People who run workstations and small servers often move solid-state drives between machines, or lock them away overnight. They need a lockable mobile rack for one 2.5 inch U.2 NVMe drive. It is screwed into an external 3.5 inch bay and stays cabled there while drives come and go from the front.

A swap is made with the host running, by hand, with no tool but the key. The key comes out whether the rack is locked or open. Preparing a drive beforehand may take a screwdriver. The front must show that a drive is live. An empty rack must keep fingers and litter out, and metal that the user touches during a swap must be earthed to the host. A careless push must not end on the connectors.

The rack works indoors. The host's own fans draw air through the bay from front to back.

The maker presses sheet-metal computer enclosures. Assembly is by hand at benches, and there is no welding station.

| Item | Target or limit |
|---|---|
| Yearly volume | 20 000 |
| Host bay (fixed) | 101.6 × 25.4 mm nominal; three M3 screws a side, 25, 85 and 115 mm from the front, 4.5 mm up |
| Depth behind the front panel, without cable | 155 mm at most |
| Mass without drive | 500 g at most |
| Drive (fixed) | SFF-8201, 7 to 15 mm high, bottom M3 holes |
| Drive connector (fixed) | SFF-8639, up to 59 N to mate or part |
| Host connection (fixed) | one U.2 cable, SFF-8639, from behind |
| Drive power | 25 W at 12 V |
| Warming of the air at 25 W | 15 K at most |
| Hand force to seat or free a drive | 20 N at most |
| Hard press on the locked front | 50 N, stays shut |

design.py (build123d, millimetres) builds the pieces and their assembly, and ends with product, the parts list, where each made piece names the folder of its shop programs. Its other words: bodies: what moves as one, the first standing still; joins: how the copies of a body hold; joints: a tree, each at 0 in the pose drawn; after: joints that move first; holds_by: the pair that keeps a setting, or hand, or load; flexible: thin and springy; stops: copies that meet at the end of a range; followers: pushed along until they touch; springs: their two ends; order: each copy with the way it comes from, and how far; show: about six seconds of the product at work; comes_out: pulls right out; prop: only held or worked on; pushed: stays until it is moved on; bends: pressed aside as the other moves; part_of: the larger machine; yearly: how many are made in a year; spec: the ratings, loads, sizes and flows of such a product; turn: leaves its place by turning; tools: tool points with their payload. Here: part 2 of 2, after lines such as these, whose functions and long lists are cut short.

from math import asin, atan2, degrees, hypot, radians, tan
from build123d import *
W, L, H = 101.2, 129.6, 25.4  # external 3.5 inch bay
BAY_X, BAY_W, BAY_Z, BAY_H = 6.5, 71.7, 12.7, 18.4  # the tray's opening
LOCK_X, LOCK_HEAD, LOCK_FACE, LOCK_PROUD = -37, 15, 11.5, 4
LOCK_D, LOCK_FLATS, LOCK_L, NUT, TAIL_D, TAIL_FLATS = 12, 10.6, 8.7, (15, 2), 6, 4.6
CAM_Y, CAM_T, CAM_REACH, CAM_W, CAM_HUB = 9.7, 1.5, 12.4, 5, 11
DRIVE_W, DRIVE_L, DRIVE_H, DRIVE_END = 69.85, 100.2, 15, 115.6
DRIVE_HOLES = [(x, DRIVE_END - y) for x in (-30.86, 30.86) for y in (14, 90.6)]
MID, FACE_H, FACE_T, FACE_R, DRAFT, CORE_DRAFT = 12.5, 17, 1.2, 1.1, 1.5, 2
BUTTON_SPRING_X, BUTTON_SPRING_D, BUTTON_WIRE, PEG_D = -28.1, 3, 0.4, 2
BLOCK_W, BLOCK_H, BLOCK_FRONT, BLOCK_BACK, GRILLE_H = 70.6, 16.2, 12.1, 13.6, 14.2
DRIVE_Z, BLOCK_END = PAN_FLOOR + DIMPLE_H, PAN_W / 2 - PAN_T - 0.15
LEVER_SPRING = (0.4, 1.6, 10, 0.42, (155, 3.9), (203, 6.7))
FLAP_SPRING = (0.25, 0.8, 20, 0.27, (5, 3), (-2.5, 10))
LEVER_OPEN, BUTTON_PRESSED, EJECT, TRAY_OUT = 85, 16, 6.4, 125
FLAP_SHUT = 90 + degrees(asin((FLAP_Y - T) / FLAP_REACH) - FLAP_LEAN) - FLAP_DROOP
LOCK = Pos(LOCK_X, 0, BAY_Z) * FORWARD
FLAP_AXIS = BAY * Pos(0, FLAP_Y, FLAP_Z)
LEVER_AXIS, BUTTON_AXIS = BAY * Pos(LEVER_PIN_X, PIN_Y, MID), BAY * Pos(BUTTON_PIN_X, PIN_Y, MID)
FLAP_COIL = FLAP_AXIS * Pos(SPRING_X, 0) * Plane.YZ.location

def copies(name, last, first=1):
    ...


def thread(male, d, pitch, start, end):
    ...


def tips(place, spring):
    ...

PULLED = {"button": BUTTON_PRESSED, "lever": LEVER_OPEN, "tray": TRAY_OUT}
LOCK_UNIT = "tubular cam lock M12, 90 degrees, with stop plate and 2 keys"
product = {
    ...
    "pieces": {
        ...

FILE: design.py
        "Lever": {"folder": "lever", "material": "zinc", "finish": "#262626 paint"},
        "Lever spring": {"folder": "lever_spring", "material": "stainless spring steel 301", "finish": "stainless steel"},
        "Button": {"folder": "button", "material": "zinc", "finish": "#262626 paint"},
        "Button spring": {"folder": "button_spring", "material": "stainless steel 304", "finish": "stainless steel"},
        "Pivot pin": {"folder": "pivot_pin", "material": "stainless steel 304", "finish": "stainless steel"},

        # Earth runs from the cage through these screws, which seat in bare countersinks, to base, cover and host
        "Case screw": {"bought": "countersunk cross screw M3 x 3, undercut head 5 with earthing nibs, black nickel", "material": "steel", "finish": "blackened steel",
                       "threads": [thread(True, 3, 0.5, (0, 0, -0.55), (0, 0, -3))]},
        "Drive screw": {"bought": "countersunk cross screw M3 x 3.5, undercut head 5.6", "material": "steel", "finish": "nickel",
                        "threads": [thread(True, 3, 0.5, (0, 0, -0.6), (0, 0, -3.5))]},
        "Block screw": {"bought": "wafer head cross screw M2 x 5, with locking patch", "material": "steel", "finish": "nickel",
                        "threads": [thread(True, 2, 0.4, (0, 0, -0.6), (0, 0, -5.6))]},
        "Board screw": {"bought": "ISO7045 M2.5x4"},
        "Cam screw": {"bought": "ISO7045 M3x6"},
        "Cam washer": {"bought": "DIN137 M3"},
        "Lock barrel": {"bought": LOCK_UNIT, "material": "zinc die-cast", "finish": "chrome", "grams": 7,
                        "threads": [thread(True, LOCK_D, 1, (0, 0, 0), (0, 0, -LOCK_L))]},
        "Lock plug": {"bought": LOCK_UNIT, "material": "brass", "finish": "chrome", "grams": 4,
                      "threads": [thread(False, 3, 0.5, (0, 0, -CAM_Y - CAM_T + 0.1), (0, 0, -CAM_Y - CAM_T + 7))]},
        "Lock nut": {"bought": "slotted round nut of the cam lock, M12x1, 15 across", "material": "brass", "finish": "nickel", "grams": 1,
                     "threads": [thread(False, LOCK_D, 1, (0, 0, 0), (0, 0, NUT[1]))]},
        "Drive receptacle": {"bought": "SFF-8639 vertical receptacle, 68 contacts, with board locks", "material": "LCP V0", "finish": "black plastic", "grams": 3},
        "Host plug": {"bought": "SFF-8639 vertical plug, 68 contacts, with board locks", "material": "LCP V0", "finish": "black plastic", "grams": 2},
        "LED": {"bought": "green chip LED, 0603", "material": "PC", "finish": "clear"},
        "Drive": {"bought": "2.5 inch U.2 NVMe SSD, 15 mm, 12 V 25 W", "material": "aluminium", "finish": "dark grey paint", "grams": 150, "prop": True,
                  "threads": [thread(False, 3, 0.5, (x, y - DRIVE_END, 0), (x, y - DRIVE_END, 3.5)) for x, y in DRIVE_HOLES]},
    },
    "bodies": {
        "case": ["Cover-1"],
        "plug": ["Lock plug-1", "Lock cam-1", "Cam washer-1", "Cam screw-1"],
        "flap": ["Flap-1"],
        "tray": ["Tray pan-1", "Front block-1", "Grounding spring-1", "Light pipe-1", "Lever spring-1", "Button spring-1",
                 *copies("Block screw", 2), *copies("Pivot pin", 2)],
        "lever": ["Lever-1"],
        "drive": ["Drive-1"],
        **{name: [name] for name in copies("Drive screw", 4)},
        "button": ["Button-1"],
    },
    # The block is also tied to the pan by its two tenons, which lie free in their holes
    "joins": [["Pivot pin-1", "Front block-1", "press"], ["Pivot pin-2", "Front block-1", "press"],
              ["Drive receptacle-1", "Backplane-1", "solder"], ["Host plug-1", "Backplane-1", "solder"],
              ["LED-1", "Backplane-1", "solder"]],
    "joints": [
        # At 90 the cam blocks button and tray; their ranges hold with the lock open
        {"name": "lock", "type": "hinge", "on": "case", "moves": "plug", "at": list(LOCK.position), "axis": [0, 1, 0], "range": [0, 90],
         "holds_by": ["Lock plug-1", "Lock barrel-1"]},
        # The button is needed only until the catch has passed
        {"name": "tray", "type": "slide", "on": "case", "moves": "tray", "at": [BAY_X, 0, MID], "axis": [0, -1, 0], "range": [0, TRAY_OUT],
         "comes_out": True, "after": {"button": BUTTON_PRESSED, "lever": LEVER_OPEN}},
        {"name": "button", "type": "hinge", "on": "tray", "moves": "button", "at": list(BUTTON_AXIS.position), "axis": [0, 0, -1], "range": [0, BUTTON_PRESSED]},
        {"name": "lever", "type": "hinge", "on": "tray", "moves": "lever", "at": list(LEVER_AXIS.position), "axis": [0, 0, 1], "range": [0, LEVER_OPEN],
         "after": {"button": BUTTON_PRESSED}, "holds_by": ["Button-1", "Lever-1"]},
        # The drive has no guide: it is lifted out once its four screws are out
        {"name": "drive", "type": "slide", "on": "tray", "moves": "drive", "at": [BAY_X, 60, MID], "axis": [0, 0, 1], "range": [0, 25], "comes_out": True,
         "after": {**PULLED, **{f"drive screw {n}": 1800 for n in range(1, 5)}}, "holds_by": ["Drive screw-1", "Tray pan-1"]},
        *[{"name": f"drive screw {n}", "type": "screw", "on": "drive", "moves": f"Drive screw-{n}", "at": [BAY_X + x, y, DRIVE_Z], "axis": [0, 0, -1],
           "pitch": 0.5, "range": [0, 1800], "comes_out": True, "after": PULLED} for n, (x, y) in enumerate(DRIVE_HOLES, 1)],
        {"name": "flap", "type": "hinge", "on": "case", "moves": "flap", "at": list(FLAP_AXIS.position), "axis": [-1, 0, 0], "range": [0, FLAP_SHUT]},
    ],
    "stops": [{"joint": "tray", "at": 0, "between": ["Tray pan-1", "Cage-1"]},
              {"joint": "lever", "at": LEVER_OPEN, "between": ["Lever-1", "Front block-1"]},
              {"joint": "button", "at": 0, "between": ["Button-1", "Front block-1"]},
              {"joint": "button", "at": BUTTON_PRESSED, "between": ["Button-1", "Front block-1"]}],
    "followers": [{"joint": "flap", "between": ["Flap-1", "Tray pan-1"], "toward": 1},
                  {"joint": "tray", "between": ["Lever-1", "Cage-1"], "pushed": True}],  # the heel pries it out, the claws draw it in; the pan guides it
    "bends": [["Grounding spring-1", "Cage-1"], ["Grounding spring-1", "Cover-1"]],
    "springs": [
        {"copy": "Button spring-1", "from": ["button", [BAY_X + BUTTON_SPRING_X, FACE_T, MID]], "to": ["tray", [BAY_X + BUTTON_SPRING_X, BLOCK_FRONT, MID]]},
        {"copy": "Lever spring-1", "from": ["tray", tips(LEVER_AXIS, LEVER_SPRING)[0]], "to": ["lever", tips(LEVER_AXIS, LEVER_SPRING)[1]]},
        {"copy": "Flap spring-1", "from": ["flap", tips(FLAP_COIL, FLAP_SPRING)[0]], "to": ["case", tips(FLAP_COIL, FLAP_SPRING)[1]]},
    ],
    "order": [
        {"group": "backplane", "steps": [
            {"put": ["Backplane-1"]},
            {"put": ["LED-1"], "from": [0, -1, 0], "travel": 10},
            {"put": ["Drive receptacle-1"], "from": [0, -1, 0], "travel": 10},
            {"put": ["Host plug-1"], "from": [0, 1, 0], "travel": 10}]},
        {"group": "carrier", "steps": [
            {"put": ["Front block-1"]},
            {"put": ["Lever spring-1", "Button spring-1"], "from": [0, -1, 0], "travel": 15},
            {"put": ["Lever-1"], "from": [0, -1, 0], "travel": 20},
            {"put": ["Button-1"], "turn": {"at": list(BUTTON_AXIS.position), "axis": [0, 0, -1], "angle": 14}, "path": [[-1.6, 0, 0], [0, -8, 0], [-0.8, 0, 0], [0, -12, 0]]},
            {"put": copies("Pivot pin", 2), "from": [0, 0, 1], "travel": 20},
            {"put": ["Light pipe-1"], "from": [0, 1, 0], "travel": 20},
            {"put": ["Grounding spring-1"], "from": [0, 1, 0], "travel": 110},
            {"put": ["Tray pan-1"], "path": [[0.5, 0, 0], [0, 110, 0]]},
            {"put": copies("Block screw", 2), "from": [0, 1, 0], "travel": 110},
            {"put": ["Drive-1"], "from": [0, 0, 1], "travel": 25},  # the rack is sold empty, and its user fits the drive
            {"put": copies("Drive screw", 4), "from": [0, 0, -1], "travel": 10}]},
        {"group": "bay", "steps": [
            {"put": ["Cage-1"]},
            {"put": ["@backplane"], "from": [0, 0, 1], "travel": 25},
            {"put": copies("Board screw", 4), "from": [0, 1, 0], "travel": 15},
            {"put": ["Flap-1"], "from": [0, -1, 0], "travel": 30},
            {"put": ["Flap spring-1"], "from": [0, -1, 0], "travel": 20},
            {"put": ["Flap pin-1"], "from": [1, 0, 0], "travel": 100}]},
        {"put": ["Cover-1"]},
        {"put": ["Lock barrel-1", "Lock plug-1"], "from": [0, -1, 0], "travel": 20},
        {"put": ["Lock nut-1"], "path": [[0, 15, 0], [0, 0, -30]]},
        {"put": ["@bay"], "path": [[0, 10.4, 0], [0, 0, -30]]},
        {"put": ["Lock cam-1"], "turn": {"at": [LOCK_X, CAM_Y, H], "axis": [1, 0, 0], "angle": 10}, "path": [[0, 12, -30]]},  # its tip goes into the slot first
        {"put": ["Cam washer-1"], "path": [[0, 5, 0], [0, 0, -30]]},
        {"put": ["Cam screw-1"], "from": [0, 1, 0], "travel": 130},
        {"put": ["Base-1"], "from": [0, 0, -1], "travel": 30},
        {"put": copies("Case screw", 2), "from": [-1, 0, 0], "travel": 10},
        {"put": copies("Case screw", 4, 3), "from": [1, 0, 0], "travel": 10},
        {"put": copies("Case screw", 8, 5), "from": [0, 0, -1], "travel": 10},
        {"put": ["@carrier"], "from": [0, -1, 0], "travel": TRAY_OUT},  # as in use: with its lever open, which is then shut
    ],
    "show": [{"move": {"button": BUTTON_PRESSED}, "seconds": 0.4}, {"move": {"lever": 15}, "seconds": 0.2},
             {"move": {"lever": LEVER_OPEN, "button": 0}, "seconds": 0.7}, {"move": {"tray": TRAY_OUT}, "seconds": 1.2},
             {"move": {"tray": EJECT}, "seconds": 1.2}, {"move": {"lever": 5}, "seconds": 0.7},
             {"move": {"button": BUTTON_PRESSED}, "seconds": 0.1}, {"move": {"lever": 0, "tray": 0}, "seconds": 0.1}, {"move": {"button": 0}, "seconds": 0.1},
             {"move": {"lock": 90}, "seconds": 0.6}, {"light": True, "seconds": 0.9}],
    "part_of": "workstation or server",
    "spec": {"size": [W, None, H], "grams": 397, "volts": 12, "watts": 25,  # grams without the drive; the watts are the drive's
             "work": [{"drive": "lever", "by": "finger", "out": "tray", "travel": EJECT, "newtons": 59}],  # SFF-8639 mates with 59 N at most
             "mates": [["Tray pan-1", "drive 2.5 bay"]],
             "swap": {"pull": [0, -1, 0], "grip": "Lever-1", "release": "button", "tools": False},  # if locked, it takes the key first
             "air": {"in": [0, -1, 0], "watts": 25, "rise": 15}},
}
